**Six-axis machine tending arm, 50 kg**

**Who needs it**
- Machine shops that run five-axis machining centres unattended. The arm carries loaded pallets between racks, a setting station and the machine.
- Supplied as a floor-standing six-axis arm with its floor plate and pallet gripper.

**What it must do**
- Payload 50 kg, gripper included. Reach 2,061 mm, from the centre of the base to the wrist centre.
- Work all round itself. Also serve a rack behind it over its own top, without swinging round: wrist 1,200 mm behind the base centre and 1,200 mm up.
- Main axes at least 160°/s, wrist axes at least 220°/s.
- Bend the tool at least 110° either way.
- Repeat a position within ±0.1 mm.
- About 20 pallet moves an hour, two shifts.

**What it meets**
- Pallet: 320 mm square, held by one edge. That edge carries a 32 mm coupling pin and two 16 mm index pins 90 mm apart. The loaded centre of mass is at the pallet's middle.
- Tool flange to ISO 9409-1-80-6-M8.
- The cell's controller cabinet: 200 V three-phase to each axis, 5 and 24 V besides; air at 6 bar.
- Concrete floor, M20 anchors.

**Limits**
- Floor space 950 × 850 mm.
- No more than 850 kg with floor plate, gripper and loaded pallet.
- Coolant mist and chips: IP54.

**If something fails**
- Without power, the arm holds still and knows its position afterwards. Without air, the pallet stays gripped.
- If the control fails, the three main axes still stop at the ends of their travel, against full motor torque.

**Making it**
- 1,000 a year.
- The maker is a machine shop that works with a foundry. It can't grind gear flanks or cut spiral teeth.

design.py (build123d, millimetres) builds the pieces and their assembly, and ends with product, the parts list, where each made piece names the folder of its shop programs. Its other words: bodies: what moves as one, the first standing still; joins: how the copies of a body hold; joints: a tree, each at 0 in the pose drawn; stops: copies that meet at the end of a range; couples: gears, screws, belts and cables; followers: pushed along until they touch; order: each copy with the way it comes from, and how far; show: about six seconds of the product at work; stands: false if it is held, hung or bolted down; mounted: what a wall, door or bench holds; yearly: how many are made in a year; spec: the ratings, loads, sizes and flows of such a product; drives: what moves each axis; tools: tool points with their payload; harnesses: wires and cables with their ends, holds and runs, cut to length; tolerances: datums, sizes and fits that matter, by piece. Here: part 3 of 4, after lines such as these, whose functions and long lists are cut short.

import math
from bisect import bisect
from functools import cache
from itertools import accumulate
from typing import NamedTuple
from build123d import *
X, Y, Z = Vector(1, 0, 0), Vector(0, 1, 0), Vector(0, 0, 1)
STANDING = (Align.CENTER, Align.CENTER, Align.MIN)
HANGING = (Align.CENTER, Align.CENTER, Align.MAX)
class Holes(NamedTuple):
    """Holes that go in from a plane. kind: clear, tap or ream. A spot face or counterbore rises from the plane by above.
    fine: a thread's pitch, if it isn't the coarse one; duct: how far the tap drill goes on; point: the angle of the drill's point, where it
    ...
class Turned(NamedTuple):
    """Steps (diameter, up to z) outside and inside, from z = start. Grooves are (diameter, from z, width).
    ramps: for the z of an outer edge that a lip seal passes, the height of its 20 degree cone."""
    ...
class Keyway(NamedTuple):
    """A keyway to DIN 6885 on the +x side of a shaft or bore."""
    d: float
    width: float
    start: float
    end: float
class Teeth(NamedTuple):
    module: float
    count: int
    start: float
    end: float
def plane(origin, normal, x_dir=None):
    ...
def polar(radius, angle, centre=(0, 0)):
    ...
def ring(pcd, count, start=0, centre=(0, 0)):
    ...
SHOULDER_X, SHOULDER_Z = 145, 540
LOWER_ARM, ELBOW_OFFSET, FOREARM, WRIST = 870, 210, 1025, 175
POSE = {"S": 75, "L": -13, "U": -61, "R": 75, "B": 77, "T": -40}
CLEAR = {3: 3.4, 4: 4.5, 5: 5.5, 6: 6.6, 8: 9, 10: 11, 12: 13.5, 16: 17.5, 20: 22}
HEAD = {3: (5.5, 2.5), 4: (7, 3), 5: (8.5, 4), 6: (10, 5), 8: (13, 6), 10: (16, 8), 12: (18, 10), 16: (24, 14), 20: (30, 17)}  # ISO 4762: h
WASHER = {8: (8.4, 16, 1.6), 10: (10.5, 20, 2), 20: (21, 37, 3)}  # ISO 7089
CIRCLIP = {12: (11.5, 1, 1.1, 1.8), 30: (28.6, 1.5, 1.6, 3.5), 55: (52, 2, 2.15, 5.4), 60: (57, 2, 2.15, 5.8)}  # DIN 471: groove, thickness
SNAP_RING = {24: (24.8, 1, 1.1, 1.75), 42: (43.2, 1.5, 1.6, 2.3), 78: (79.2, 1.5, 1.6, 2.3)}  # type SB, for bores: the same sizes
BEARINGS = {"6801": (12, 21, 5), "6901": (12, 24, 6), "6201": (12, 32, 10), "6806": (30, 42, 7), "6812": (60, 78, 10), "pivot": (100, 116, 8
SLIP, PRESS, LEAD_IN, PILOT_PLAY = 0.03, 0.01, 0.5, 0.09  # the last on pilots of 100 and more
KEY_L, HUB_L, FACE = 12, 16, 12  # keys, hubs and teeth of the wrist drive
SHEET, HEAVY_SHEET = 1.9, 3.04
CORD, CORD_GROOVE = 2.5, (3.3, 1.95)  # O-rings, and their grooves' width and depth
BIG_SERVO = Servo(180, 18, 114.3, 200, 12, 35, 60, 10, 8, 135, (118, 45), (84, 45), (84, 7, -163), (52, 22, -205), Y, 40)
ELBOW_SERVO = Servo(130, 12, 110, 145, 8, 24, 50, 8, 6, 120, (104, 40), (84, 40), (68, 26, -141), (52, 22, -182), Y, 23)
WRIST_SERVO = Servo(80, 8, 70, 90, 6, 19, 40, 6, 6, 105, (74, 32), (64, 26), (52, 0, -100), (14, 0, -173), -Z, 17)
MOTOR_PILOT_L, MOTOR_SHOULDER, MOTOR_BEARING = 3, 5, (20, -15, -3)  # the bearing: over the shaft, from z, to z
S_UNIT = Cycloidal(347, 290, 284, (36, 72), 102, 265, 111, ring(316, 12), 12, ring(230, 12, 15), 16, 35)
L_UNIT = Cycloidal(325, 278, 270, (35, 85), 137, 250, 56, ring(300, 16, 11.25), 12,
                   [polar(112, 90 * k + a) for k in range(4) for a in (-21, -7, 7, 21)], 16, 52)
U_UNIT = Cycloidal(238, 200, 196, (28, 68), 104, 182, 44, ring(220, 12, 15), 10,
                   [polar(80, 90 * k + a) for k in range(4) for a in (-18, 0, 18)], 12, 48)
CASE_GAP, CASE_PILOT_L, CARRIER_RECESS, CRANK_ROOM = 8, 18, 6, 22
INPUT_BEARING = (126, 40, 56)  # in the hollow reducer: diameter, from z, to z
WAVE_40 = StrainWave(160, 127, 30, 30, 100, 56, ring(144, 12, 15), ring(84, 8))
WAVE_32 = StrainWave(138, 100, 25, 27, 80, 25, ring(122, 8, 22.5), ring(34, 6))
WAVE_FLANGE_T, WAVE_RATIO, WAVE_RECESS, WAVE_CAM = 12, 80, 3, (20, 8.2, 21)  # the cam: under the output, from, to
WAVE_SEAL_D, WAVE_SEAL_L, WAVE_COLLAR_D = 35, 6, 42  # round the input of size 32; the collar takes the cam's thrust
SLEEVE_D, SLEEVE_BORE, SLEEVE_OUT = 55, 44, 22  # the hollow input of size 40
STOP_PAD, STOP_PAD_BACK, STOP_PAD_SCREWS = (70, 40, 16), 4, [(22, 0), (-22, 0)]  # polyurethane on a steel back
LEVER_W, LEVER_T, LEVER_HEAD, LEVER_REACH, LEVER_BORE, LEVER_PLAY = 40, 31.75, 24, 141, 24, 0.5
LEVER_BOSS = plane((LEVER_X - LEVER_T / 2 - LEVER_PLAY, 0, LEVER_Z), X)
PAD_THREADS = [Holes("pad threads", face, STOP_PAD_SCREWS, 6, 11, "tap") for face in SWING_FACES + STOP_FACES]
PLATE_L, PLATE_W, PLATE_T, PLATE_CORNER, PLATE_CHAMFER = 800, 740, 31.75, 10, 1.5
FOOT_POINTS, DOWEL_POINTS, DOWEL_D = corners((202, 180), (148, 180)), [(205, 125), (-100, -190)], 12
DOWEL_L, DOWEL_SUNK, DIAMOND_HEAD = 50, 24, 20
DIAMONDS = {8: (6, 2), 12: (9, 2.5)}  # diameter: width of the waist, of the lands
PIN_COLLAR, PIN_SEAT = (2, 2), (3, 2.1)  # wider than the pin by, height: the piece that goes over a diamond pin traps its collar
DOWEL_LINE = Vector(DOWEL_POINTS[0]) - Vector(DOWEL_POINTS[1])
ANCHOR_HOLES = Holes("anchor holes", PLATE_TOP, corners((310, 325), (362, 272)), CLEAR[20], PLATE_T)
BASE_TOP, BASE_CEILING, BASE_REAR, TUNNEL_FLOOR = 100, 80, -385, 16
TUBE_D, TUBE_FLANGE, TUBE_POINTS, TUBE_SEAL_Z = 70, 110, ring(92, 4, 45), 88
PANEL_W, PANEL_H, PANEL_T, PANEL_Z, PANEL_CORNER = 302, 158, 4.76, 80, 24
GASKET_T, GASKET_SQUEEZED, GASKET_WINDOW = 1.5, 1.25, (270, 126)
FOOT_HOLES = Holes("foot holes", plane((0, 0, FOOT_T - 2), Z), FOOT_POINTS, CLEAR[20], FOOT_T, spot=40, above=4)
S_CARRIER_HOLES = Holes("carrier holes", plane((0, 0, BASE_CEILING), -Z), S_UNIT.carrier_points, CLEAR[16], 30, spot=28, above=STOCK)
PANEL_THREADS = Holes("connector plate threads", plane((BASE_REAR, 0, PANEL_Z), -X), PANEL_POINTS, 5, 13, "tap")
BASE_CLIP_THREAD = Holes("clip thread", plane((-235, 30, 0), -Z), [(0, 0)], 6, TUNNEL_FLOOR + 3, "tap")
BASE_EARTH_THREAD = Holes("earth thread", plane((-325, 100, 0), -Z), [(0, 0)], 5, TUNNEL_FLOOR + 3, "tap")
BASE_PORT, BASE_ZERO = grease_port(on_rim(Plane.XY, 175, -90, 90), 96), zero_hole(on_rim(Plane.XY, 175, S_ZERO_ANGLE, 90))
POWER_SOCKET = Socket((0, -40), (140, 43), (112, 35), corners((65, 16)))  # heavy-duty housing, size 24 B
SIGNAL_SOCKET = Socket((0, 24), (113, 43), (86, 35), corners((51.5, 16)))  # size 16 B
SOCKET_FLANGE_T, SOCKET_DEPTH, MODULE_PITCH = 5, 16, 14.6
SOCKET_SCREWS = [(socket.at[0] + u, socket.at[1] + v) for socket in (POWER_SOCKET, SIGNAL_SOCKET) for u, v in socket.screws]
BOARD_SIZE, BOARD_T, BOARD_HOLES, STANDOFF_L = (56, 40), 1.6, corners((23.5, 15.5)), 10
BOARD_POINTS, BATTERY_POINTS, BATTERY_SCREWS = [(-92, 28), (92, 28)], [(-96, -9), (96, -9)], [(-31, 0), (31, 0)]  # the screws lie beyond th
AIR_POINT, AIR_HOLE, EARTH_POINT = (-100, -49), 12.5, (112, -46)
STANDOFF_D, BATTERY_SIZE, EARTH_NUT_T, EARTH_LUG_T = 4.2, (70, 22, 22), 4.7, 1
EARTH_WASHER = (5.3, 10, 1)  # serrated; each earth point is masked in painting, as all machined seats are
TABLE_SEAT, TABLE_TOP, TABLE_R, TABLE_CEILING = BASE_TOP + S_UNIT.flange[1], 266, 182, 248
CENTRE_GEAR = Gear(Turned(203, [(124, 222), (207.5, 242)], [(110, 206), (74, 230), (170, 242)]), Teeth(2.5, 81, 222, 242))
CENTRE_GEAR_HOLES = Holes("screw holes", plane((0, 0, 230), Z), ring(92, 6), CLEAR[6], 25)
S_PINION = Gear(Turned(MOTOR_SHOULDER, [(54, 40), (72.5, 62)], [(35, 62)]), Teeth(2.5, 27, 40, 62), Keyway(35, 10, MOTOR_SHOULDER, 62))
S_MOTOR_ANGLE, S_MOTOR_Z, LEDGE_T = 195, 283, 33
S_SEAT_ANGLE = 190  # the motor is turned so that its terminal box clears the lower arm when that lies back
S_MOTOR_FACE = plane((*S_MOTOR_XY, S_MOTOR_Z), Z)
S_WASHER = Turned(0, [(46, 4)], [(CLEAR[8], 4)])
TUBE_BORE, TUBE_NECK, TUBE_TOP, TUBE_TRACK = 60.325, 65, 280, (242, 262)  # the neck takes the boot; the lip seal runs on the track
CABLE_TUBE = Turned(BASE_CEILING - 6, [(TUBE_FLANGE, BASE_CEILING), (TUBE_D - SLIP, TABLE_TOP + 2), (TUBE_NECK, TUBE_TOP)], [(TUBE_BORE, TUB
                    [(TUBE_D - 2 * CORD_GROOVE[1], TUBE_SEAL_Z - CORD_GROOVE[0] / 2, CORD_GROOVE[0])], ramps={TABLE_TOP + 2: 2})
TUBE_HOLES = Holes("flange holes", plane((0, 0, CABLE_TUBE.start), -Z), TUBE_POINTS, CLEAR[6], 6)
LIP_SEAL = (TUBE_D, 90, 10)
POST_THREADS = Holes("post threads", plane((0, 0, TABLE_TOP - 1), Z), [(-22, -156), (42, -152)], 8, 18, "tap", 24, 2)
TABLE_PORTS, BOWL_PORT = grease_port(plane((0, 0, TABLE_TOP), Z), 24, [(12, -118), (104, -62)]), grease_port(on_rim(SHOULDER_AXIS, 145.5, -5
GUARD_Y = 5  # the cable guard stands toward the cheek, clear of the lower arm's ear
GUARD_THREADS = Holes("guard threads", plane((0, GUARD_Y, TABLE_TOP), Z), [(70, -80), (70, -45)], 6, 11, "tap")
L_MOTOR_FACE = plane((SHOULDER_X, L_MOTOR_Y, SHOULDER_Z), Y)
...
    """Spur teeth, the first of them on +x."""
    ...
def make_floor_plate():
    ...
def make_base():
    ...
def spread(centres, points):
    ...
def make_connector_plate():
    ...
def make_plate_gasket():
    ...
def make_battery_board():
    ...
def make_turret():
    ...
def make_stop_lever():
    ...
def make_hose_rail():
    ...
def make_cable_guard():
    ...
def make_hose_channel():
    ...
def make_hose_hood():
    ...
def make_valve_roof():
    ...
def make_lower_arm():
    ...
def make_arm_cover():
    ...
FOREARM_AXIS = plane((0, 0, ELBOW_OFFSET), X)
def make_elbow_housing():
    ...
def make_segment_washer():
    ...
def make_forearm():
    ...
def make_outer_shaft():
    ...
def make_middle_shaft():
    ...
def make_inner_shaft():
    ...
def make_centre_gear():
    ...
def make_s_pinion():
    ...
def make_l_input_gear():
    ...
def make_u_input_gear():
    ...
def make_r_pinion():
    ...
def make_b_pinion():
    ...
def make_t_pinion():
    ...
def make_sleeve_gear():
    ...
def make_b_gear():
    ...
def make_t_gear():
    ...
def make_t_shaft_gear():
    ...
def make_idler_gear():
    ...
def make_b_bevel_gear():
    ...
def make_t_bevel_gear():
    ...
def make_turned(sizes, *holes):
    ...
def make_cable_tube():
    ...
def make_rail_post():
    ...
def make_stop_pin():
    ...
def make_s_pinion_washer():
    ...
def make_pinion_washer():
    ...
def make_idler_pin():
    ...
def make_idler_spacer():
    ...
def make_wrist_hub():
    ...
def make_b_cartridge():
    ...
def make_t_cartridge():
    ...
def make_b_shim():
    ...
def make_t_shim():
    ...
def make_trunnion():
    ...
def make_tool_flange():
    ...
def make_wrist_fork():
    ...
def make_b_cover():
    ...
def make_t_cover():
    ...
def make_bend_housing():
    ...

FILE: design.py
def gripper_outline():
    half, low = COUPLING[0] / 2, COUPLING_Y - COUPLING[1] / 2
    with BuildSketch() as outline:
        with BuildLine():
            ThreePointArc((GRIPPER_R, 0), (0, GRIPPER_R), (-GRIPPER_R, 0))
            Polyline((-GRIPPER_R, 0), (-half, low), (half, low), (GRIPPER_R, 0))
        make_face()
        fillet(outline.vertices().group_by(Axis.Y)[0], 10)
    return outline.sketch


def make_gripper_plate():
    with BuildPart() as plate:
        extrude(gripper_outline(), GRIPPER_T)
        revolved(filled([*contour(-GRIPPER_SPIGOT, [(FLANGE_BORE - SLIP, 1)])]))
        machine(GRIPPER_HOLES, COUPLING_HOLES, GRIPPER_DOWEL, GRIPPER_CLIP_THREAD)
    return plate.part


# ---------------------------------------------------------------- bought: servomotors


def motor_holes(servo):
    return Holes("flange holes", plane((0, 0, -servo.flange_t), -Z), ring(servo.pcd, 4, 45), CLEAR[servo.screw], servo.flange_t)


def shaft_thread(servo):
    return Holes("shaft thread", plane((0, 0, servo.shaft_l), Z), [(0, 0)], servo.end_screw, 2.5 * servo.end_screw, "tap")


def motor_socket(servo, mouth, d):
    """An angled socket on its terminal box."""
    at = Plane(mouth, x_dir=X, z_dir=servo.plugs_out)
    with Locations(at.location * Pos(-5, 0, -12)):
        Box(d + 12, d + 2, 0.75 * d + 5, align=HANGING)
    rod(d, -12, 0, at)
    rod(d - 3, -2, 0, at, Mode.SUBTRACT)


def make_motor_stator(servo):
    half = servo.flange / 2
    with BuildPart() as stator:
        with BuildSketch():
            Rectangle(servo.flange, servo.flange)
            Circle(servo.pcd / 2 + servo.screw + 1, mode=Mode.INTERSECT)
        extrude(amount=-servo.flange_t)
        with BuildSketch():
            Rectangle(servo.flange - 2, servo.flange - 2)
            Rectangle(*[servo.pcd - HEAD[servo.screw][0] - 2] * 2, rotation=45, mode=Mode.INTERSECT)
            with PolarLocations(half, 4):
                with GridLocations(0, 0.16 * half, 1, 5):
                    Rectangle(0.16 * half, 0.07 * half, mode=Mode.SUBTRACT)  # cooling ribs
        extrude(amount=-servo.stator_l)
        revolved(filled(contour(-1, [(servo.pilot - SLIP, MOTOR_PILOT_L)])))
        rod(servo.shaft + 5.1, -servo.stator_l, MOTOR_PILOT_L, mode=Mode.SUBTRACT)
        rod(half + 2, -servo.stator_l + 14, -18, mode=Mode.SUBTRACT)
        rod(servo.shaft + MOTOR_BEARING[0], *MOTOR_BEARING[1:], mode=Mode.SUBTRACT)
        cord_groove(round(servo.pilot) + 3, 0, -1)
        machine(motor_holes(servo))
        if servo.power_at[2] > -servo.stator_l:
            motor_socket(servo, servo.power_at, servo.power_plug)
    return stator.part


def make_motor_rotor(servo):
    disc = -servo.stator_l - 8
    with BuildPart() as rotor:
        turn(Turned(-servo.stator_l - servo.brake[1] - 14, [(10, disc), (servo.brake[0] - 20, disc + 6), (servo.shaft + 5, -servo.stator_l + 14.2),
                                                           (servo.flange / 2, -18.2), (servo.shaft + 5, MOTOR_SHOULDER), (servo.shaft - SLIP, servo.shaft_l)]))
        shaft_key(Keyway(servo.shaft, servo.key, 10, servo.shaft_l - 12), Mode.ADD)
        machine(shaft_thread(servo))
    return rotor.part


def make_motor_bearing(servo):
    over, start, end = MOTOR_BEARING
    return make_turned(Turned(start + SLIP, [(servo.shaft + over - SLIP, end - SLIP)], [(servo.shaft + 5 + SLIP, end - SLIP)]))


def make_motor_brake(servo):
    (d, length), start = servo.brake, -servo.stator_l
    with BuildPart() as brake:
        turn(Turned(start - length, [(d, start)], [(12, start - 8.3), (d - 16, start)]))
        if servo.power_at[2] < start:
            motor_socket(servo, servo.power_at, servo.power_plug)
    return brake.part


def make_motor_encoder(servo):
    (d, length), start = servo.encoder, -servo.stator_l - servo.brake[1]
    with BuildPart() as encoder:
        rod(d, start - length, start)
        fillet(encoder.edges().group_by(Axis.Z)[0], 6)
        rod(10.2, start - 15, start, mode=Mode.SUBTRACT)
        motor_socket(servo, servo.signal_at, 12)
    return encoder.part


# ---------------------------------------------------------------- bought: reducers


def case_holes(unit):
    return Holes("case holes", plane((0, 0, unit.flange[0]), -Z), unit.case_points, CLEAR[unit.case_screw], unit.flange[1] - unit.flange[0])


def carrier_threads(unit):
    return Holes("carrier threads", plane((0, 0, 0), -Z), unit.carrier_points, unit.carrier_screw, unit.carrier_screw + 9, "tap")


def make_cycloidal_case(unit, gear=None):
    (near, far), inner, pilot_end = unit.flange, unit.pilot - 32, unit.flange[1] + CASE_PILOT_L
    mouth = gear.teeth.module * (gear.teeth.count + 2 * CRANK_TEETH + 2) + 3 if gear else inner - 8
    with BuildPart() as case:
        turn(Turned(CASE_GAP, [(unit.body, near), (unit.od, far), (unit.pilot - PILOT_PLAY, pilot_end), (unit.pilot - 20, unit.length)],
                    [(unit.carrier + 0.1, 32.1), (inner - 16, unit.length - 40.1), (inner, unit.length - CRANK_ROOM + 0.1), (mouth, unit.length)]))
        cord_groove(unit.pilot + 3, far, -1)
        machine(case_holes(unit))
    return case.part


def crank_points(gear):
    return ring(gear.teeth.module * (gear.teeth.count + CRANK_TEETH), 3)


def make_cycloidal_carrier(unit, gear=None):
    inner = unit.pilot - 32.1
    with BuildPart() as carrier:
        turn(Turned(0, [(unit.carrier - PILOT_PLAY, 32), (inner - 16, unit.length - 40), (inner, unit.length - CRANK_ROOM)], [(unit.bore, unit.length - CRANK_ROOM)]))
        cord_groove(unit.carrier - 80, 0, 1)
        machine(carrier_threads(unit))
        if gear:
            machine(Holes("crank bores", plane((0, 0, unit.length), Z), crank_points(gear), 24.1, unit.length - 12))
        else:
            rod(*INPUT_BEARING, mode=Mode.SUBTRACT)
    return carrier.part


def make_cycloidal_crank(unit, gear):
    teeth = Teeth(gear.teeth.module, CRANK_TEETH, unit.length - CRANK_ROOM + 2, unit.length - 4)
    with BuildPart() as crank:
        turn(Turned(12.1, [(24, teeth.start), (teeth.module * (CRANK_TEETH + 2), teeth.end)]))
        cut_teeth(teeth)
    return crank.part


S_INPUT_THREADS = Holes("gear threads", plane((0, 0, S_UNIT.length + 4), Z), CENTRE_GEAR_HOLES.points, 6, 13, "tap")


def make_cycloidal_input():
    d, end, (bearing_d, low, high) = CENTRE_GEAR.blank.inside[0][0] - SLIP, S_UNIT.length + 4, INPUT_BEARING
    with BuildPart() as sleeve:
        turn(Turned(10, [(d, low + SLIP), (bearing_d - SLIP, high - SLIP), (d, end)], [(TUBE_D + 4, end)]))
        machine(S_INPUT_THREADS)
    return sleeve.part


def wave_holes(unit):
    return Holes("flange holes", plane((0, 0, WAVE_FLANGE_T), Z), unit.flange_points, CLEAR[6], WAVE_FLANGE_T)


def output_threads(unit):
    return Holes("output threads", plane((0, 0, unit.out_z), Z), unit.out_points, 8, 17, "tap")


def make_wave_housing(unit):
    with BuildPart() as housing:
        turn(Turned(-unit.depth, [(unit.body - SLIP, 0), (unit.od, WAVE_FLANGE_T), (unit.body - SLIP, unit.out_z - 4)],
                    [(unit.bore, -unit.depth + 8), (unit.out_d + 0.1, unit.out_z - 4)]))
        rod(WAVE_SEAL_D + SLIP, -unit.depth, WAVE_SEAL_L - unit.depth + SLIP, mode=Mode.SUBTRACT)
        cord_groove(unit.body + 3, 0, 1)
        machine(wave_holes(unit))
    return housing.part


def make_wave_output(unit):
    """The flexspline's cup on the inner ring of the crossed roller bearing."""
    with BuildPart() as output:
        turn(Turned(-unit.depth + 8.1, [(unit.out_d - SLIP, unit.out_z)], [(unit.out_d - 5, 4), (unit.bore if unit is WAVE_40 else 0, unit.out_z)]))
        machine(output_threads(unit))
        if unit is WAVE_32:
            machine(OUTPUT_PINS)
    return output.part


def make_wave_bearing(unit):
    """The flexible bearing between cam and flexspline."""
    under, low, high = WAVE_CAM
    return make_turned(Turned(low - unit.depth, [(unit.out_d - 5 - SLIP, high - unit.depth)], [(unit.out_d - under + SLIP, high - unit.depth)]))


def make_wave_sleeve():
    back, (under, low, high) = -WAVE_40.depth, WAVE_CAM
    with BuildPart() as sleeve:
        turn(Turned(back - SLEEVE_OUT, [(SLEEVE_D - SLIP, back - 1), (SLEEVE_D + 0.9, back + low), (WAVE_40.out_d - under, back + high)],
                    [(SLEEVE_BORE, back + high)], [groove(SLEEVE_D, back - 1 - HUB_L, -1)]))
        revolved([(SLEEVE_D / 2, back - 1), (32, back - 1), (32, back - 0.1), (SLEEVE_D / 2, back - 0.1)])
        shaft_key(under_hub(SLEEVE_D, 5, back - 1 - HUB_L), Mode.ADD)
    return sleeve.part


def make_wave_hub():
    back, start, end = -WAVE_32.depth, T_MITRE.keyway.start - T_UNIT_X, T_MITRE.stem.outside[-1][1] + 2 - T_UNIT_X
    under, low, high = WAVE_CAM
    with BuildPart() as hub:
        turn(Turned(start, [(WAVE_32.bore - 0.1, back + low), (WAVE_32.out_d - under, back + high)], [(12, end), (0, back + high)]))
        rod(WAVE_COLLAR_D, back - 1, back - 0.1)
        hub_keyway(Keyway(12, 4, start, end))
    return hub.part


# ---------------------------------------------------------------- bought: standard parts


@cache
def make_screw(d, length):
    head, key = HEAD[d]
    with BuildPart() as screw:
        revolved(filled([(0.45 * d, -length), (d / 2, -length + 0.05 * d), (d / 2, 0), (head / 2, 0), (head / 2, 0.9 * d), (head / 2 - 0.1 * d, d)]))
        with BuildSketch(Plane.XY.offset(d)):
            RegularPolygon(key / 2, 6, major_radius=False)
        extrude(amount=-0.55 * d, mode=Mode.SUBTRACT)
    return screw.part


def make_nut(d, across, height):
    with BuildPart() as nut:
        with BuildSketch():
            RegularPolygon(across / 2, 6, major_radius=False)
            Circle(d / 2, mode=Mode.SUBTRACT)
        extrude(amount=height)
    return nut.part


def make_ring(bore, outside, height):
    with BuildPart() as piece:
        revolved([(bore / 2, 0), (outside / 2, 0), (outside / 2, height), (bore / 2, height)])
    return piece.part


def make_diamond_pin(d, shank, head):
    r, waist, land = (size / 2 for size in (d, *DIAMONDS[d]))
    with BuildPart() as pin:
        turn(Turned(-1, [(d - SLIP, head)], ramps={head: 1}))
        with BuildSketch():
            Polygon((waist, 0), (land, r), (-land, r), (-waist, 0), (-land, -r), (land, -r), align=None)
        extrude(amount=head, mode=Mode.INTERSECT)
        rod(d + PIN_COLLAR[0], -PIN_SEAT[1], PIN_COLLAR[1] - PIN_SEAT[1])
        rod(d + 2 * PRESS, -PIN_SEAT[1] - shank, -PIN_SEAT[1])  # p6
        chamfer(pin.edges().sort_by(Axis.Z)[0], LEAD_IN)
    return pin.part


def raceway(name, play, mode):
    bore, outside, width = BEARINGS[name]
    with Locations((0, 0, width / 2)):
        Torus((bore + outside) / 4, 0.14 * (outside - bore) + play, mode=mode)


def make_inner_ring(name):
    bore, outside, width = BEARINGS[name]
    with BuildPart() as piece:
        add(make_ring(bore, bore + 0.32 * (outside - bore), width))
        raceway(name, PRESS, Mode.SUBTRACT)
    return piece.part


def make_outer_ring(name):
    """With its balls and cage, as one band."""
    bore, outside, width = BEARINGS[name]
    with BuildPart() as piece:
        add(make_ring(bore + 0.7 * (outside - bore), outside, width))
        raceway(name, 0, Mode.ADD)
    return piece.part


def make_circlip(d):
    seat, thickness, _, width = CIRCLIP[d]
    with BuildPart() as clip:
        with BuildSketch():
            with Locations((0.2 * width, 0)):
                Circle(seat / 2 + 0.8 * width)
            eyes = [polar(seat / 2 + 0.6 * width, 180 + side * math.degrees(2 * width / seat)) for side in (1, -1)]
            with Locations(*eyes):
                Circle(0.7 * width)
                Circle(0.3 * width, mode=Mode.SUBTRACT)
            Circle(seat / 2, mode=Mode.SUBTRACT)
            Rectangle(d, 1.3 * width, align=(Align.MAX, Align.CENTER), mode=Mode.SUBTRACT)
        extrude(amount=thickness)
    return clip.part


def make_snap_ring(d):
    seat, thickness, _, width = SNAP_RING[d]
    with BuildPart() as clip:
        with BuildSketch():
            Circle(seat / 2)
            Circle(seat / 2 - width, mode=Mode.SUBTRACT)
            Rectangle(d, 3 * width, align=(Align.MAX, Align.CENTER), mode=Mode.SUBTRACT)
        extrude(amount=-thickness)
    return clip.part


def make_key(width):
    with BuildPart() as key:
        with BuildSketch():
            SlotOverall(KEY_L, width)
        extrude(amount=width)
    return key.part


def make_o_ring(bore):
    with BuildPart() as seal:
        Torus((bore + CORD) / 2, CORD / 2)
    return seal.part


def make_lip_seal(bore, outside, width):
    r, room = bore / 2, (outside - bore) / 2
    outline = [(0.93, 0), (1, 0.1), (1, 0.9), (0.93, 1), (0.72, 1), (0.72, 0.28), (0.3, 0.28), (0.36, 0.88), (0.23, 0.95), (0, 0.72), (0.2, 0.28), (0.22, 0)]
    with BuildPart() as seal:
        revolved([(r + a * room, b * width) for a, b in outline])
    return seal.part


def make_grease_plug():
    with BuildPart() as plug:
        revolved(filled([(4.3, -8), (4.8, -7.4), (5.04, 0)]))
        with BuildSketch():
            RegularPolygon(2.5, 6, major_radius=False)
        extrude(amount=-4, mode=Mode.SUBTRACT)
    return plug.part


def make_buffer():
    return make_turned(Turned(-20, [(8, 0), (BUFFER_D, BUFFER_H)]))


def make_stop_pad():
    return make_block(STOP_PAD, 4, Holes("screw holes", plane((0, 0, STOP_PAD_BACK), Z), STOP_PAD_SCREWS, CLEAR[6], STOP_PAD_BACK, spot=11, above=STOP_PAD[2]))


def make_tube_boot():
    """A cap that is stretched over the cable tube's neck, with a greased lip in which the harness turns freely."""
    neck, lip = TUBE_NECK / 2, TRUNK_CLIP / 2
    free = neck - 1.7
    with BuildPart() as boot:
        revolved([(free, -11), (neck + 3, -11), (neck + 3, 2), (lip + 2, 9), (lip, 9), (lip, 7), (neck - 3, 0), (free, 0)])
    return boot.part


def make_tube_bush():
    """A bell mouth in the cable tube's lower end."""
    r = TUBE_BORE / 2
    with BuildPart() as bush:
        with BuildSketch(Plane.XZ) as outline:
            Polygon((r - 3, -7), (r + 8, -7), (r + 8, 0), (r, 0), (r, 20), (r - 3, 20), align=None)
            fillet(outline.vertices().sort_by_distance((0, -r))[0], 6)
        revolve(axis=Axis.Z)
    return bush.part


def make_anchor():
    with BuildPart() as anchor:
        turn(Turned(-PLATE_T, [(20, 0), (37, 3)]))  # its shank in the floor is left off
        with BuildSketch():
            RegularPolygon(15, 6, major_radius=False)
        extrude(amount=15.5)
    return anchor.part


def make_clip(d):
    with BuildPart() as clip:
        with BuildSketch(Plane.XZ):
            with Locations((-CLIP_BAND / 2, 0)):
                Rectangle(clip_reach(d) + CLIP_BAND / 2, CLIP_T, align=Align.MIN)
            with Locations((clip_reach(d), d / 2 + CLIP_T + 0.2)):
                Circle(d / 2 + CLIP_T)
                Circle(d / 2, mode=Mode.SUBTRACT)
        extrude(amount=CLIP_BAND / 2, both=True)
        Hole(CLEAR[6] / 2)
    return clip.part


def make_panel_socket(sizes):
    with BuildPart() as socket:
        with BuildSketch():
            RectangleRounded(*sizes.flange, 4)
            with Locations(*sizes.screws):
                Circle(CLEAR[4] / 2, mode=Mode.SUBTRACT)
        extrude(amount=SOCKET_FLANGE_T)
        with BuildSketch():
            RectangleRounded(sizes.window[0] + 7, sizes.flange[1] - 2, 5)
        extrude(amount=28)
        with BuildSketch(Plane.XY.offset(12)):
            RectangleRounded(*sizes.window, 3)
        extrude(amount=16, mode=Mode.SUBTRACT)
        with BuildSketch(Plane.XY.offset(-SOCKET_DEPTH)):
            RectangleRounded(sizes.window[0] - 4, sizes.window[1] - 3, 2)  # the contact insert
        extrude(amount=SOCKET_DEPTH + 22)
    return socket.part


BATTERY_THREADS = Holes("holder threads", plane((0, 0, 0), -Z), BATTERY_SCREWS, 3, 9, "tap")
COUPLING_THREADS = Holes("threads", plane((0, 0, 0), -Z), COUPLING_HOLES.points, 8, 18, "tap")
VALVE_HOLES = Holes("screw holes", plane((0, 0, VALVE_SIZE[2]), Z), VALVE_SCREWS, CLEAR[6], VALVE_SIZE[2])


def make_block(size, radius, *holes):
    """A bought unit with a plain outside."""
    with BuildPart() as block:
        with BuildSketch():
            RectangleRounded(*size[:2], radius)
        extrude(amount=size[2])
        chamfer(block.edges().group_by(Axis.Z)[-1], radius / 3)
        machine(*holes)
    return block.part


def make_air_union():
    return make_turned(Turned(-18, [(12, 0), (17, 5), (12, 16)], [(6, -6), (4, 4), (6, 16)]))


def make_pallet_coupling():
    face = plane((0, 0, COUPLING[2]), Z)
    return make_block(COUPLING, 10, COUPLING_THREADS, Holes("pin bore", face, [(0, 0)], PALLET_PIN[0], PALLET_PIN[1] + 2),
                      Holes("index bores", face, INDEX_POINTS, INDEX_PIN[0], INDEX_PIN[1] + 2))


def make_pallet():
    with BuildPart() as pallet:
        Box(PALLET, PALLET_T, PALLET, align=STANDING)
        chamfer(pallet.edges().filter_by(Axis.Y), 10)
        revolved(filled(contour(-PALLET_PIN[1], [(PALLET_PIN[0], -22), (PALLET_PIN[0] - 6, -15), (PALLET_PIN[0], 1)])))  # the coupling's balls lock in the groove
        for p in INDEX_POINTS:
            revolved(filled(contour(-INDEX_PIN[1], [(INDEX_PIN[0] - SLIP, 1)], 1, {-INDEX_PIN[1]: 2})), plane((*p, 0), Z))
    return pallet.part


def make_tower_fixture():
    with BuildPart() as tower:
        Box(TOWER, TOWER, TOWER_H, align=STANDING)
        Box(TOWER - 40, TOWER - 40, TOWER_H - 20, align=STANDING, mode=Mode.SUBTRACT)
        with Locations((0, 0, TOWER_H)):
            Box(TOWER_TOP, TOWER_TOP, 18, align=HANGING)
        for at in [plane(side * TOWER / 2 + Z * 88, side) for side in (X, -X, Y, -Y)] + [plane((0, 0, TOWER_H - 10), Z)]:
            revolved(filled([(CHUCK_D / 2, 0), (CHUCK_D / 2, 18), (CHUCK_D / 2 - 6, 24), (18, 24), (18, 12)]), at)
            with Locations(at.offset(24)):
                with PolarLocations(36, 4):
                    Box(16, 12, 5, align=STANDING)
    return tower.part


# ---------------------------------------------------------------- where the links and their drives lie


def frame(parent, origin, z_dir, x_dir=None):
    return parent * plane(origin, z_dir, x_dir).location


def point(at, *p):
    return [round(v, 3) for v in (at * Pos(*p)).position]


def way(at, direction):
    return [round(v, 6) for v in (at * Pos(direction)).position - at.position]


def heads(at, holes, lift=0):
    """The places of the screws in these holes, their heads so far above the holes' plane."""
    return [at * holes.plane.location * Pos(*p, lift) for p in holes.points]


def meshed(phase, count, toward, mate):
    """The turn of a gear of mate teeth that lies in that direction from one of count teeth, and meshes with it."""
    return toward + 180 + 180 / mate + (toward - phase) * count / mate


AT_BASE = Pos(0, 0, PLATE_T)
AT_TURRET = AT_BASE * Rot(Z=POSE["S"])
AT_SHOULDER = AT_TURRET * Pos(SHOULDER_X, 0, SHOULDER_Z) * Rot(Y=POSE["L"])
AT_ARM = frame(AT_SHOULDER, (0, ARM_Y, 0), -Y, Z)
AT_ELBOW = AT_SHOULDER * Pos(0, 0, LOWER_ARM) * Rot(Y=-POSE["U"])
AT_FOREARM = AT_ELBOW * FOREARM_AXIS.location
AT_FORK = AT_ELBOW * Pos(FOREARM, 0, ELBOW_OFFSET) * Rot(X=POSE["R"])
AT_BEND = AT_FORK * Rot(Y=-POSE["B"])
AT_FLANGE = frame(AT_BEND, (WRIST, 0, 0), X) * Rot(Z=POSE["T"])

AT_PANEL = frame(AT_BASE, (BASE_REAR - GASKET_SQUEEZED, 0, PANEL_Z), -X, -Y)
AT_BOARDS = [frame(AT_PANEL, (*p, PANEL_T - STANDOFF_L), -Z, -X) for p in BOARD_POINTS]
AT_BATTERIES = [frame(AT_PANEL, (*p, 0), -Z, -X) for p in BATTERY_POINTS]
AT_CARRIER = {"S": AT_BASE * Pos(Z=BASE_TOP), "L": AT_TURRET * L_CARRIER_FACE.location, "U": AT_ELBOW * U_CARRIER_FACE.location}
AT_CASE = {"S": AT_TURRET * Pos(Z=BASE_TOP), "L": AT_ARM * Pos(Z=-L_UNIT.flange[1]), "U": AT_ARM * Pos(LOWER_ARM, 0, -U_UNIT.flange[1])}
AT_WAVE = {"R": AT_FOREARM * Pos(Z=FOREARM_END), "B": frame(AT_FORK, (0, FORK_Y, 0), -Y), "T": AT_BEND * BEND_FACE.location}
AT_MOTOR = {"S": frame(AT_TURRET, S_MOTOR_FACE.origin, -Z, X.rotate(Axis.Z, S_SEAT_ANGLE)),
            "L": frame(AT_TURRET, L_MOTOR_FACE.origin, -Y, -X), "U": frame(AT_ELBOW, U_MOTOR_FACE.origin, -Y),
            **{axis: AT_FOREARM * Pos(*xy, CASE_REAR) * Rot(Z=90) for axis, xy in WRIST_MOTOR_XY.items()}}
SERVOS = {"S": BIG_SERVO, "L": BIG_SERVO, "U": ELBOW_SERVO, "R": WRIST_SERVO, "B": WRIST_SERVO, "T": WRIST_SERVO}
MOTOR_GEARS = {"S": S_PINION, "L": L_INPUT, "U": U_INPUT, **PINIONS}
AT_SHAFTS = AT_FOREARM * Rot(Z=POSE["R"])
AT_ROTOR = {**AT_MOTOR, "S": AT_MOTOR["S"] * Rot(Z=S_SEAT_ANGLE - S_MOTOR_ANGLE), "L": AT_MOTOR["L"] * Rot(Z=180),
            **{axis: AT_MOTOR[axis] * Rot(Z=meshed(POSE["R"], WHEEL_TEETH[axis], angle, PINION_TEETH[axis]) - 90) for axis, angle in WRIST_MOTOR_ANGLE.items()}}
AT_GEAR_END = {axis: AT_ROTOR[axis] * Pos(Z=gear.blank.outside[-1][1]) for axis, gear in MOTOR_GEARS.items()}
AT_CRANKS = {axis: [AT_CARRIER[axis] * Pos(*p) * Rot(Z=meshed(0, gear.teeth.count, 120 * k, CRANK_TEETH)) for k, p in enumerate(crank_points(gear))]
             for axis, gear in (("L", L_INPUT), ("U", U_INPUT))}

AT_NECK = frame(AT_FORK, (-CROSS_X, 0, 0), -X)
AT_SIDE = {"B": frame(AT_FORK, (0, 0, 0), Y), "T": frame(AT_FORK, (0, 0, 0), -Y)}
TRAIN_TURN = {"B": 180 / B_MITRE.count, "T": 180 / T_MITRE.count}  # a space of each cross bevel faces the neck
AT_CROSS = {axis: at * Pos(X=-CROSS_X) * Rot(Z=TRAIN_TURN[axis]) for axis, at in AT_SIDE.items()}
AT_IDLER = {axis: at * Pos(-CROSS_X / 2, 0, GEAR_Y[axis]) * Rot(Z=meshed(TRAIN_TURN[axis], IDLER.teeth.count, 0, IDLER.teeth.count)) for axis, at in AT_SIDE.items()}
AT_PIVOT = {axis: at * Rot(Z=TRAIN_TURN[axis]) for axis, at in AT_SIDE.items()}
AT_COVER = {axis: at * Pos(Z=FORK_Y) for axis, at in AT_SIDE.items()}
AT_TRUNNION = AT_SIDE["T"] * Rot(Z=POSE["B"])
AT_T_INPUT = frame(AT_BEND, (0, 0, 0), X, -Y) * Rot(Z=POSE["B"])
AT_B_BEVELS, AT_T_BEVELS = [AT_NECK, AT_CROSS["B"]], [AT_NECK, AT_CROSS["T"], AT_PIVOT["T"], AT_T_INPUT]
AT_B_CARTRIDGE, AT_T_CARTRIDGES = AT_SIDE["B"] * Pos(X=-CROSS_X), [AT_SIDE["T"] * Pos(X=-CROSS_X), frame(AT_BEND, (0, 0, 0), X)]
AT_6901 = [AT_NECK * Pos(Z=T_SEATS[0]), *[at * Pos(Z=z) for at in AT_T_BEVELS[1:] for z in (T_SEATS[0], T_SEATS[1] - 6)],
           AT_SHAFTS * Pos(Z=WHEEL_Z["T"] + HUB_L)]
AT_6806 = [AT_NECK * Pos(Z=B_SEATS[0]), AT_NECK * Pos(Z=NECK_BEARING_Z), AT_CROSS["B"] * Pos(Z=B_SEATS[0]), AT_CROSS["B"] * Pos(Z=B_SEATS[1] - 7),
           AT_SHAFTS * Pos(Z=WHEEL_Z["B"] + HUB_L)]
AT_6801 = AT_NECK * Pos(Z=T_SEATS[1] - BEARINGS["6801"][2])
AT_6812, AT_PIVOT_BEARING = AT_FOREARM * Pos(Z=REAR_BEARING_Z), AT_SIDE["T"] * Pos(Z=FORK_Y - PIVOT_W)
AT_CIRCLIPS_12 = [AT_SHAFTS * Pos(Z=WHEEL_Z["T"] - CIRCLIP[12][1]), *[at * Pos(Z=GEAR_Y["T"] + FACE) for at in AT_T_BEVELS[1:3]],
                  *[at * Pos(Z=T_SEATS[1]) for at in (AT_NECK, AT_T_INPUT)]]
HUB_OUTWARD = {axis: Pos(Z=y + FACE) * Rot(X=180) for axis, y in GEAR_Y.items()}

AT_RAIL = AT_TURRET * POST_THREADS.plane.location * Pos(Z=RAIL_POST.outside[0][1])
AT_GUARD = frame(AT_TURRET, (82, GUARD_Y, TABLE_TOP), Z, -X)
AT_CHANNEL = frame(AT_ARM, (CHANNEL_X, -HOSE_CHANNEL.base / 2, ARM_PAD_Z), Z, Y)
AT_HOOD = frame(AT_ELBOW, (SHELF_X - HEAVY_SHEET, -22, 92), X, Z)
AT_VALVE = AT_FOREARM * VALVE_THREADS.plane.location * Pos(Z=SHEET)
AT_STOP_PIN = AT_TURRET * LEVER_BOSS.location
AT_PADS, AT_BUFFERS = [AT_TURRET * holes.plane.location for holes in PAD_THREADS], [AT_ELBOW * holes.plane.location for holes in BUFFER_THREADS]
AT_TRUNK_CLIPS = [frame(AT_BASE, BASE_CLIP_THREAD.plane.origin + Z * TUNNEL_FLOOR, Z, -Y), frame(AT_TURRET, CHEEK_CLIP_THREAD.plane.origin, -Y, -Z)]
AT_HOSE_CLIPS = [*[AT_RAIL * Pos(*p, RAIL_T) * Rot(Z=angle) for p, (_, angle) in zip(RAIL_CLIP_POINTS, RAIL_CLIPS)],
                 *[at * Rot(Z=90) for at in heads(AT_ARM, ARM_CLIP_THREADS)], AT_ELBOW * SHELF_THREAD.plane.location * Rot(Z=25)]
AT_TOOL_CLIP = frame(AT_ELBOW, CASE_CLIP_THREAD.plane.origin, Y, Z)
AT_CONDUIT_CLIPS = [*[AT_FOREARM * thread.plane.location for thread in FOREARM_CLIP_THREADS], AT_FLANGE * GRIPPER_CLIP_THREAD.plane.location]
AT_CLIPS = [*AT_TRUNK_CLIPS, *AT_HOSE_CLIPS, AT_TOOL_CLIP, *AT_CONDUIT_CLIPS]
AT_EARTHS = [AT_BASE * Pos(BASE_EARTH_THREAD.plane.origin + Z * TUNNEL_FLOOR), *heads(AT_ARM, ARM_EARTH_THREAD)]
AT_COUPLING = AT_FLANGE * Pos(0, COUPLING_Y, GRIPPER_T)
AT_PALLET = AT_COUPLING * Pos(Z=COUPLING[2])
COVER_HOLES = {axis: cover_cuts(axis)[1] for axis in COVER_H}  # rim screws, idler screw, grease port

PORTS = {"base": (AT_BASE, [BASE_PORT]), "turret": (AT_TURRET, [TABLE_PORTS, BOWL_PORT]), "lower arm": (AT_ARM, ARM_PORTS + HUB_PORTS),
         "elbow": (AT_ELBOW, [DRUM_PORT, *CASE_PORTS]), "fork": (AT_FORK, FORK_PORTS), "bend": (AT_BEND, BEND_PORTS),
         **{f"{axis} cover": (AT_COVER[axis], COVER_HOLES[axis][2:]) for axis in COVER_H}}
PLUGS = [(casting, place) for casting, (at, ports) in PORTS.items() for port in ports for place in heads(at, port, 1)]
CORD_SINK = Pos(Z=CORD / 2 - CORD_GROOVE[1])

# name: size, length, places. All are class 12.9, and go in with thread locker
# Where they bear on or go into cast aluminium, they are tightened to 8 N m (M6), 24 (M8) and 48 (M10) only: 170 MPa at most under head or washer.
# The U carrier screws get 62 kN each: 130 MPa under their segment washers, and 8900 N m by friction.
SCREWS = {
    "Foot screw": (20, 55, heads(AT_BASE, FOOT_HOLES, 3)),
    "S carrier screw": (16, 40, heads(AT_BASE, S_CARRIER_HOLES)),
    "S case screw": (12, 55, heads(AT_CASE["S"], case_holes(S_UNIT))),
    "Centre gear screw": (6, 35, heads(AT_TURRET * Rot(Z=S_MOTOR_ANGLE), CENTRE_GEAR_HOLES)),
    "Cable tube screw": (6, 16, heads(AT_BASE, TUBE_HOLES)),
    "Connector plate screw": (5, 16, heads(AT_BASE, PANEL_THREADS, GASKET_SQUEEZED + PANEL_T)),
    "Socket screw": (4, 10, [AT_PANEL * Pos(*p, PANEL_T + SOCKET_FLANGE_T) for p in SOCKET_SCREWS]),
    "Board screw": (3, 6, [at * Pos(*p, BOARD_T) for at in AT_BOARDS for p in BOARD_HOLES]),
    "Battery screw": (3, 12, [AT_PANEL * Pos(*p, PANEL_T) for p in spread(BATTERY_POINTS, BATTERY_SCREWS)]),
    "Earth screw": (5, 20, [AT_PANEL * Pos(*EARTH_POINT, PANEL_T)]),
    "Frame earth screw": (5, 12, [at * Pos(Z=EARTH_WASHER[2] + EARTH_LUG_T) for at in AT_EARTHS]),
    "Main motor screw": (12, 35, [at for axis in "SL" for at in heads(AT_MOTOR[axis], motor_holes(BIG_SERVO))]),
    "S pinion screw": (8, 20, [AT_GEAR_END["S"] * Pos(Z=S_WASHER.outside[0][1])]),
    "L carrier screw": (16, 50, heads(AT_TURRET, L_CARRIER_HOLES)),
    "L case screw": (12, 70, heads(AT_CASE["L"], case_holes(L_UNIT))),
    "L input screw": (8, 120, [AT_GEAR_END["L"]]),
    "Stop pad screw": (6, 12, [at for holes in PAD_THREADS for at in heads(AT_TURRET, holes, STOP_PAD_BACK)]),
    "Arm cover screw": (5, 12, heads(AT_ARM, WINDOW_THREADS, SHEET)),
    "Rail screw": (8, 80, [AT_RAIL * Pos(*p, RAIL_T) for p in POST_THREADS.points]),
    "Sheet screw": (6, 10, [*heads(AT_TURRET, GUARD_THREADS, HEAVY_SHEET), *heads(AT_ARM, CHANNEL_THREADS, SHEET), *heads(AT_ELBOW, HOOD_THREADS, HEAVY_SHEET)]),
    "Clip screw": (6, 10, [at * Pos(Z=CLIP_T) for at in AT_CLIPS]),
    "U carrier screw": (12, 50, heads(AT_ELBOW, U_CARRIER_HOLES, SEGMENT_T)),
    "U case screw": (10, 55, heads(AT_CASE["U"], case_holes(U_UNIT))),
    "U input screw": (6, 90, [AT_GEAR_END["U"]]),
    "Elbow motor screw": (8, 25, heads(AT_MOTOR["U"], motor_holes(ELBOW_SERVO))),
    "Wrist motor screw": (6, 20, [at for axis in "RBT" for at in heads(AT_MOTOR[axis], motor_holes(WRIST_SERVO))]),
    "R pinion screw": (6, 50, [AT_GEAR_END["R"] * Pos(Z=PINION_WASHER.outside[0][1])]),
    "B pinion screw": (6, 30, [AT_GEAR_END["B"] * Pos(Z=PINION_WASHER.outside[0][1])]),
    "T pinion screw": (6, 16, [AT_GEAR_END["T"] * Pos(Z=PINION_WASHER.outside[0][1])]),
    "Forearm screw": (10, 40, heads(AT_FOREARM, FOREARM_HOLES, WASHER[10][2])),
    "Valve screw": (6, 50, heads(AT_VALVE, VALVE_HOLES)),
    "R reducer screw": (6, 25, heads(AT_WAVE["R"], wave_holes(WAVE_40))),
    "Hub screw": (8, 30, heads(AT_NECK, HUB_HOLES)),
    "Fork screw": (8, 30, heads(AT_NECK, HUB_THREADS, FORK_FLANGE_T + WASHER[8][2])),
    "Cartridge screw": (4, 12, [*heads(AT_B_CARTRIDGE, B_CARTRIDGE_HOLES), *[place for at in AT_T_CARTRIDGES for place in heads(at, T_CARTRIDGE_HOLES)]]),
    "B reducer screw": (6, 25, [AT_COVER["B"] * Pos(*p) for p in COVERED_POINTS]),
    "Trunnion screw": (8, 120, heads(AT_TRUNNION, TRUNNION_HOLES)),
    "B rim screw": (6, 50, heads(AT_COVER["B"], COVER_HOLES["B"][0])[:len(RIM_POINTS)]),
    "B tail screw": (6, 35, heads(AT_COVER["B"], COVER_HOLES["B"][0])[len(RIM_POINTS):]),
    "T cover screw": (6, 25, heads(AT_COVER["T"], COVER_HOLES["T"][0])),
    "Idler screw": (6, 16, [at for axis in COVER_H for at in heads(AT_COVER[axis], COVER_HOLES[axis][1])]),
    "T reducer screw": (6, 25, heads(AT_WAVE["T"], wave_holes(WAVE_32))),
    "Flange screw": (8, 20, heads(AT_FLANGE, FLANGE_HOLES)),
    "Gripper screw": (8, 25, heads(AT_FLANGE, GRIPPER_HOLES)),
    "Coupling screw": (8, 40, heads(AT_FLANGE, COUPLING_HOLES)),
}


def screws(name):
    d, length, places = SCREWS[name]
    return placed(make_screw(d, length), places)


def placed(piece, places):
    return [at * piece for at in places]


def pick(places, axes, shift=Pos()):
    return [places[axis] * shift for axis in axes]


if __name__ == "__main__":
    assembly = Compound(children=[
        Location() * make_floor_plate(),  # Floor plate-1
        *placed(make_anchor(), heads(Location(), ANCHOR_HOLES)),  # Anchor
        AT_BASE * Pos(*DOWEL_POINTS[0], -DOWEL_SUNK) * make_ring(0, DOWEL_D, DOWEL_L),  # Base dowel-1
        frame(AT_BASE, DOWEL_POINTS[1], Z, DOWEL_LINE) * make_diamond_pin(DOWEL_D, DOWEL_SUNK, DIAMOND_HEAD),  # Base diamond pin-1
        *placed(make_ring(*WASHER[20]), heads(AT_BASE, FOOT_HOLES)),  # Foot washer
        AT_BASE * make_base(),  # Base-1
        AT_BASE * make_cable_tube(),  # Cable tube-1
        AT_BASE * Pos(Z=TUBE_SEAL_Z) * make_o_ring(TUBE_D - 4),  # Cable tube seal-1
        AT_BASE * Pos(Z=TUBE_TOP) * make_tube_boot(),  # Tube boot-1
        AT_BASE * Pos(Z=CABLE_TUBE.start) * make_tube_bush(),  # Tube bush-1
        AT_PANEL * make_connector_plate(),  # Connector plate-1
        AT_PANEL * Pos(Z=-GASKET_SQUEEZED) * make_plate_gasket(),  # Plate gasket-1
        AT_PANEL * Pos(*POWER_SOCKET.at, PANEL_T) * make_panel_socket(POWER_SOCKET),  # Power socket-1
        AT_PANEL * Pos(*SIGNAL_SOCKET.at, PANEL_T) * make_panel_socket(SIGNAL_SOCKET),  # Panel socket-1
        *placed(make_ring(*EARTH_WASHER), [*AT_EARTHS, AT_PANEL * Pos(*EARTH_POINT, -EARTH_WASHER[2])]),  # Earth washer
        *placed(make_ring(3, STANDOFF_D, STANDOFF_L), [at * Pos(*p, -STANDOFF_L) for at in AT_BOARDS for p in BOARD_HOLES]),  # Standoff
        *placed(make_battery_board(), AT_BOARDS),  # Battery board
        *placed(make_block(BATTERY_SIZE, 4, BATTERY_THREADS), AT_BATTERIES),  # Battery pack
        AT_PANEL * Pos(*AIR_POINT, PANEL_T) * make_air_union(),  # Air union-1
        AT_PANEL * Pos(*AIR_POINT, -6) * make_nut(12, 18, 6),  # Air union nut-1
        *placed(make_nut(5, 8, EARTH_NUT_T), [AT_PANEL * Pos(*EARTH_POINT, -EARTH_WASHER[2] - z) for z in (EARTH_NUT_T, 2 * EARTH_NUT_T + EARTH_LUG_T)]),  # Earth nut
        AT_CARRIER["S"] * make_cycloidal_carrier(S_UNIT),  # S reducer carrier-1
        AT_CASE["S"] * make_cycloidal_case(S_UNIT),  # S reducer case-1
        AT_CASE["S"] * Rot(Z=S_MOTOR_ANGLE) * make_cycloidal_input(),  # S reducer input-1
        AT_CARRIER["S"] * CORD_SINK.inverse() * make_o_ring(S_UNIT.carrier - 80),  # S carrier seal-1
        AT_CASE["S"] * Pos(Z=S_UNIT.flange[1]) * CORD_SINK * make_o_ring(S_UNIT.pilot + 3),  # S case seal-1
        AT_TURRET * Rot(Z=S_MOTOR_ANGLE) * make_centre_gear(),  # Centre gear-1
        AT_TURRET * make_turret(),  # Turret-1
        AT_TURRET * TURRET_UNDERSIDE[2].plane.location * make_lip_seal(*LIP_SEAL),  # Lip seal-1
        *placed(make_stop_pad(), AT_PADS),  # Stop pad
        AT_STOP_PIN * make_stop_pin(),  # Stop pin-1
        AT_STOP_PIN * Pos(Z=LEVER_PLAY) * make_stop_lever(),  # Stop lever-1
        *placed(make_rail_post(), heads(AT_TURRET, POST_THREADS)),  # Rail post
        AT_RAIL * make_hose_rail(),  # Hose rail-1
        AT_GUARD * make_cable_guard(),  # Cable guard-1
        *placed(make_motor_stator(BIG_SERVO), pick(AT_MOTOR, "SL")),  # Main motor stator
        *placed(make_motor_rotor(BIG_SERVO), pick(AT_ROTOR, "SL")),  # Main motor rotor
        *placed(make_motor_bearing(BIG_SERVO), pick(AT_MOTOR, "SL")),  # Main motor bearing
        *placed(make_motor_brake(BIG_SERVO), pick(AT_MOTOR, "SL")),  # Main motor brake
        *placed(make_motor_encoder(BIG_SERVO), pick(AT_MOTOR, "SL")),  # Main motor encoder
        *placed(make_o_ring(round(BIG_SERVO.pilot) + 3), pick(AT_MOTOR, "SL", CORD_SINK)),  # Main motor seal
        AT_ROTOR["S"] * make_s_pinion(),  # S pinion-1
        AT_GEAR_END["S"] * make_s_pinion_washer(),  # S pinion washer-1
        AT_ROTOR["L"] * make_l_input_gear(),  # L input gear-1
        AT_CARRIER["L"] * make_cycloidal_carrier(L_UNIT, L_INPUT),  # L reducer carrier-1
        AT_CASE["L"] * make_cycloidal_case(L_UNIT, L_INPUT),  # L reducer case-1
        *placed(make_cycloidal_crank(L_UNIT, L_INPUT), AT_CRANKS["L"]),  # L reducer crank
        AT_CARRIER["L"] * CORD_SINK.inverse() * make_o_ring(L_UNIT.carrier - 80),  # L carrier seal-1
        AT_ARM * CORD_SINK * make_o_ring(L_UNIT.pilot + 3),  # L case seal-1
        AT_ARM * make_lower_arm(),  # Lower arm-1
        *placed(make_arm_cover(), [frame(AT_ARM, (x, 0, 0), -Z) for x in WINDOW_X]),  # Arm cover
        AT_CHANNEL * make_hose_channel(),  # Hose channel-1
        AT_CARRIER["U"] * make_cycloidal_carrier(U_UNIT, U_INPUT),  # U reducer carrier-1
        AT_CASE["U"] * make_cycloidal_case(U_UNIT, U_INPUT),  # U reducer case-1
        *placed(make_cycloidal_crank(U_UNIT, U_INPUT), AT_CRANKS["U"]),  # U reducer crank
        AT_CARRIER["U"] * CORD_SINK.inverse() * make_o_ring(U_UNIT.carrier - 80),  # U carrier seal-1
        AT_ARM * Pos(X=LOWER_ARM) * CORD_SINK * make_o_ring(U_UNIT.pilot + 3),  # U case seal-1
        AT_ELBOW * make_elbow_housing(),  # Elbow housing-1
        *placed(make_segment_washer(), [AT_ELBOW * U_MOTOR_FACE.location * Rot(Z=90 * k) for k in range(4)]),  # Segment washer
        *placed(make_buffer(), AT_BUFFERS),  # Stop buffer
        AT_HOOD * make_hose_hood(),  # Hose hood-1
        AT_MOTOR["U"] * make_motor_stator(ELBOW_SERVO),  # Elbow motor stator-1
        AT_ROTOR["U"] * make_motor_rotor(ELBOW_SERVO),  # Elbow motor rotor-1
        AT_MOTOR["U"] * make_motor_bearing(ELBOW_SERVO),  # Elbow motor bearing-1
        AT_MOTOR["U"] * make_motor_brake(ELBOW_SERVO),  # Elbow motor brake-1
        AT_MOTOR["U"] * make_motor_encoder(ELBOW_SERVO),  # Elbow motor encoder-1
        AT_MOTOR["U"] * CORD_SINK * make_o_ring(ELBOW_SERVO.pilot + 3),  # Elbow motor seal-1
        AT_ROTOR["U"] * make_u_input_gear(),  # U input gear-1
        *placed(make_motor_stator(WRIST_SERVO), pick(AT_MOTOR, "RBT")),  # Wrist motor stator
        *placed(make_motor_rotor(WRIST_SERVO), pick(AT_ROTOR, "RBT")),  # Wrist motor rotor
        *placed(make_motor_bearing(WRIST_SERVO), pick(AT_MOTOR, "RBT")),  # Wrist motor bearing
        *placed(make_motor_brake(WRIST_SERVO), pick(AT_MOTOR, "RBT")),  # Wrist motor brake
        *placed(make_motor_encoder(WRIST_SERVO), pick(AT_MOTOR, "RBT")),  # Wrist motor encoder
        *placed(make_o_ring(WRIST_SERVO.pilot + 3), pick(AT_MOTOR, "RBT", CORD_SINK)),  # Wrist motor seal
        AT_ROTOR["R"] * make_r_pinion(),  # R pinion-1
        AT_ROTOR["B"] * make_b_pinion(),  # B pinion-1
        AT_ROTOR["T"] * make_t_pinion(),  # T pinion-1
        *placed(make_pinion_washer(), pick(AT_GEAR_END, "RBT")),  # Pinion washer
        AT_FOREARM * make_forearm(),  # Forearm-1
        AT_ELBOW * CASE_FACE.location * CORD_SINK * make_o_ring(FOREARM_GLAND.bore),  # Forearm seal-1
        frame(AT_FOREARM, (0, 0, SHAFT_SEAL_Z), -Z) * make_lip_seal(*SHAFT_SEAL),  # Shaft seal-1
        *placed(make_ring(*WASHER[10]), heads(AT_FOREARM, FOREARM_HOLES)),  # Forearm washer
        AT_VALVE * Pos(-VALVE_ROOF.holes[0][0], 0, -SHEET) * make_valve_roof(),  # Valve roof-1
        AT_VALVE * make_block(VALVE_SIZE, 4, VALVE_HOLES),  # Gripper valve-1
        AT_SHAFTS * make_outer_shaft(),  # Outer shaft-1
        AT_SHAFTS * make_middle_shaft(),  # Middle shaft-1
        AT_SHAFTS * make_inner_shaft(),  # Inner shaft-1
        *placed(make_sleeve_gear(), [AT_SHAFTS * Pos(Z=WHEEL_Z["R"]), AT_PIVOT["B"] * HUB_OUTWARD["B"]]),  # Sleeve gear
        *placed(make_b_gear(), [AT_SHAFTS * Pos(Z=WHEEL_Z["B"]), AT_CROSS["B"] * HUB_OUTWARD["B"]]),  # B gear
        *placed(make_t_gear(), [AT_CROSS["T"] * HUB_OUTWARD["T"], AT_PIVOT["T"] * HUB_OUTWARD["T"]]),  # T gear
        AT_SHAFTS * Pos(Z=WHEEL_Z["T"]) * make_t_shaft_gear(),  # T shaft gear-1
        *placed(make_circlip(55), [AT_SHAFTS * Pos(Z=WHEEL_Z["R"] - CIRCLIP[55][1]), AT_PIVOT["B"] * Pos(Z=GEAR_Y["B"] + FACE)]),  # Circlip 55
        *placed(make_circlip(30), [AT_SHAFTS * Pos(Z=WHEEL_Z["B"] - CIRCLIP[30][1]), AT_CROSS["B"] * Pos(Z=GEAR_Y["B"] + FACE), AT_6806[1] * Pos(Z=7)]),  # Circlip 30
        *placed(make_circlip(12), AT_CIRCLIPS_12),  # Circlip 12
        AT_6812 * Pos(Z=-CIRCLIP[60][1]) * make_circlip(60),  # Circlip 60-1
        AT_6812 * make_snap_ring(78),  # Snap ring 78-1
        AT_6806[-1] * make_snap_ring(42),  # Snap ring 42-1
        AT_6901[-1] * make_snap_ring(24),  # Snap ring 24-1
        *placed(make_key(5), [AT_SHAFTS * key_floor(SHAFTS[axis][1]).location for axis in "RB"] + [at * key_floor(B_MITRE.keyway).location for at in AT_B_BEVELS]),  # Key 5
        *placed(make_key(4), [AT_SHAFTS * key_floor(SHAFTS["T"][1]).location] + [at * key_floor(T_MITRE.keyway).location for at in AT_T_BEVELS]),  # Key 4
        AT_6812 * make_inner_ring("6812"),  # 6812 inner ring-1
        AT_6812 * make_outer_ring("6812"),  # 6812 outer ring-1
        *placed(make_inner_ring("6806"), AT_6806),  # 6806 inner ring
        *placed(make_outer_ring("6806"), AT_6806),  # 6806 outer ring
        *placed(make_inner_ring("6901"), AT_6901),  # 6901 inner ring
        *placed(make_outer_ring("6901"), AT_6901),  # 6901 outer ring
        AT_6801 * make_inner_ring("6801"),  # 6801 inner ring-1
        AT_6801 * make_outer_ring("6801"),  # 6801 outer ring-1
        *placed(make_inner_ring("6201"), AT_IDLER.values()),  # 6201 inner ring
        *placed(make_outer_ring("6201"), AT_IDLER.values()),  # 6201 outer ring
        AT_PIVOT_BEARING * make_inner_ring("pivot"),  # Pivot inner ring-1
        AT_PIVOT_BEARING * make_outer_ring("pivot"),  # Pivot outer ring-1
        frame(AT_SIDE["T"], (0, 0, PIVOT_SEAL_Y), -Z) * make_lip_seal(*PIVOT_SEAL),  # Pivot seal-1
        *placed(make_wave_housing(WAVE_40), pick(AT_WAVE, "RB")),  # Wrist reducer housing
        *placed(make_wave_output(WAVE_40), [AT_WAVE[axis] * Rot(Z=POSE[axis]) for axis in "RB"]),  # Wrist reducer output
        *placed(make_wave_sleeve(), [AT_WAVE["R"] * Rot(Z=POSE["R"]), AT_WAVE["B"] * Rot(Z=-TRAIN_TURN["B"])]),  # Wrist reducer input
        *placed(make_wave_bearing(WAVE_40), pick(AT_WAVE, "RB")),  # Wrist reducer bearing
        AT_WAVE["R"] * CORD_SINK.inverse() * make_o_ring(WAVE_40.body + 3),  # R flange seal-1
        AT_NECK * make_wrist_hub(),  # Wrist hub-1
        AT_FORK * make_wrist_fork(),  # Wrist fork-1
        *placed(make_ring(*WASHER[8]), heads(AT_NECK, HUB_THREADS, FORK_FLANGE_T)),  # Fork washer
        *placed(make_ring(0, *COVER_DOWEL), [at * Pos(*p, -COVER_DOWEL[1] / 2) for at in AT_COVER.values() for p in COVER_DOWEL_POINTS]),  # Cover dowel
        *placed(make_b_bevel_gear(), AT_B_BEVELS),  # B bevel gear
        *placed(make_t_bevel_gear(), AT_T_BEVELS),  # T bevel gear
        AT_B_CARTRIDGE * make_b_cartridge(),  # B cartridge-1
        *placed(make_t_cartridge(), AT_T_CARTRIDGES),  # T cartridge
        AT_B_CARTRIDGE * Pos(Z=FORK_Y) * make_b_shim(),  # B shim-1
        *placed(make_t_shim(), [at * Pos(Z=FORK_Y) for at in AT_T_CARTRIDGES]),  # T shim
        *placed(make_idler_gear(), AT_IDLER.values()),  # Idler gear
        *placed(make_idler_pin(), AT_IDLER.values()),  # Idler pin
        *placed(make_idler_spacer(), AT_IDLER.values()),  # Idler spacer
        AT_COVER["B"] * make_b_cover(),  # B cover-1
        AT_COVER["T"] * make_t_cover(),  # T cover-1
        AT_BEND * make_bend_housing(),  # Bend housing-1
        AT_TRUNNION * make_trunnion(),  # Trunnion-1
        AT_WAVE["T"] * make_wave_housing(WAVE_32),  # T reducer housing-1
        AT_WAVE["T"] * Rot(Z=POSE["T"]) * make_wave_output(WAVE_32),  # T reducer output-1
        AT_T_INPUT * Pos(Z=T_UNIT_X) * make_wave_hub(),  # T reducer input-1
        AT_WAVE["T"] * make_wave_bearing(WAVE_32),  # T reducer bearing-1
        AT_WAVE["T"] * Pos(Z=-WAVE_32.depth) * make_ring(WAVE_32.bore - 0.1, WAVE_SEAL_D, WAVE_SEAL_L),  # T reducer seal-1
        AT_WAVE["T"] * CORD_SINK.inverse() * make_o_ring(WAVE_32.body + 3),  # T flange seal-1
        AT_FLANGE * make_tool_flange(),  # Tool flange-1
        *placed(make_diamond_pin(FLANGE_PINS.d, *FLANGE_DIAMOND), [frame(AT_FLANGE, (*p, -FLANGE_T), -Z, Vector(p)) for p in FLANGE_PINS.points]),  # Drive dowel
        frame(AT_FLANGE, FLANGE_DOWEL, -Z, Y) * make_diamond_pin(GRIPPER_DOWEL.d, *FLANGE_DIAMOND),  # Tool dowel-1
        AT_FLANGE * make_gripper_plate(),  # Gripper plate-1
        AT_COUPLING * make_pallet_coupling(),  # Pallet coupling-1
        AT_PALLET * make_pallet(),  # Pallet-1

        frame(AT_PALLET, (0, PALLET_T / 2, PALLET / 2), Y) * make_tower_fixture(),  # Tower fixture-1
        *placed(make_grease_plug(), [place for _, place in PLUGS]),  # Grease plug
        *placed(make_clip(TRUNK_CLIP), AT_TRUNK_CLIPS),  # Trunk clip
        *placed(make_clip(HOSE_CLIP), AT_HOSE_CLIPS),  # Hose clip
        AT_TOOL_CLIP * make_clip(TOOL_CLIP),  # Tool hose clip-1
        *placed(make_clip(CONDUIT_CLIP), AT_CONDUIT_CLIPS),  # Conduit clip
        *screws("Foot screw"),  # Foot screw
        *screws("S carrier screw"),  # S carrier screw
        *screws("S case screw"),  # S case screw
        *screws("Centre gear screw"),  # Centre gear screw
        *screws("Cable tube screw"),  # Cable tube screw
        *screws("Connector plate screw"),  # Connector plate screw
        *screws("Socket screw"),  # Socket screw
        *screws("Board screw"),  # Board screw
        *screws("Battery screw"),  # Battery screw
        *screws("Earth screw"),  # Earth screw
        *screws("Frame earth screw"),  # Frame earth screw
        *screws("Main motor screw"),  # Main motor screw
        *screws("S pinion screw"),  # S pinion screw
        *screws("L carrier screw"),  # L carrier screw
        *screws("L case screw"),  # L case screw
        *screws("L input screw"),  # L input screw
        *screws("Stop pad screw"),  # Stop pad screw
        *screws("Arm cover screw"),  # Arm cover screw
        *screws("Rail screw"),  # Rail screw
        *screws("Sheet screw"),  # Sheet screw
        *screws("Clip screw"),  # Clip screw
        *screws("U carrier screw"),  # U carrier screw
        *screws("U case screw"),  # U case screw
        *screws("U input screw"),  # U input screw
        *screws("Elbow motor screw"),  # Elbow motor screw
        *screws("Wrist motor screw"),  # Wrist motor screw
        *screws("R pinion screw"),  # R pinion screw
        *screws("B pinion screw"),  # B pinion screw
        *screws("T pinion screw"),  # T pinion screw
        *screws("Forearm screw"),  # Forearm screw
        *screws("Valve screw"),  # Valve screw
        *screws("R reducer screw"),  # R reducer screw
        *screws("Hub screw"),  # Hub screw
        *screws("Fork screw"),  # Fork screw
        *screws("Cartridge screw"),  # Cartridge screw
        *screws("B reducer screw"),  # B reducer screw
        *screws("Trunnion screw"),  # Trunnion screw
        *screws("B rim screw"),  # B rim screw
        *screws("B tail screw"),  # B tail screw
        *screws("T cover screw"),  # T cover screw
        *screws("Idler screw"),  # Idler screw
        *screws("T reducer screw"),  # T reducer screw
        *screws("Flange screw"),  # Flange screw
        *screws("Gripper screw"),  # Gripper screw
        *screws("Coupling screw"),  # Coupling screw
    ])


# ---------------------------------------------------------------- pieces

BLUE, DARK, BLACK, STEEL = "#2236b8 paint", "#2b2b30 paint", "black paint", "ground steel"
IRON, DUCTILE, CAST_AL, GEAR_STEEL, SHAFT_STEEL = "cast iron", "ductile iron", "aluminium A356", "case-hardening steel 16MnCr5", "alloy steel 42CrMo4"


def copies(name, *numbers):
    return [f"{name}-{n}" for n in numbers or range(1, len(SCREWS[name][2]) + 1)]


def span(name, first, last):
    return copies(name, *range(first, last + 1))
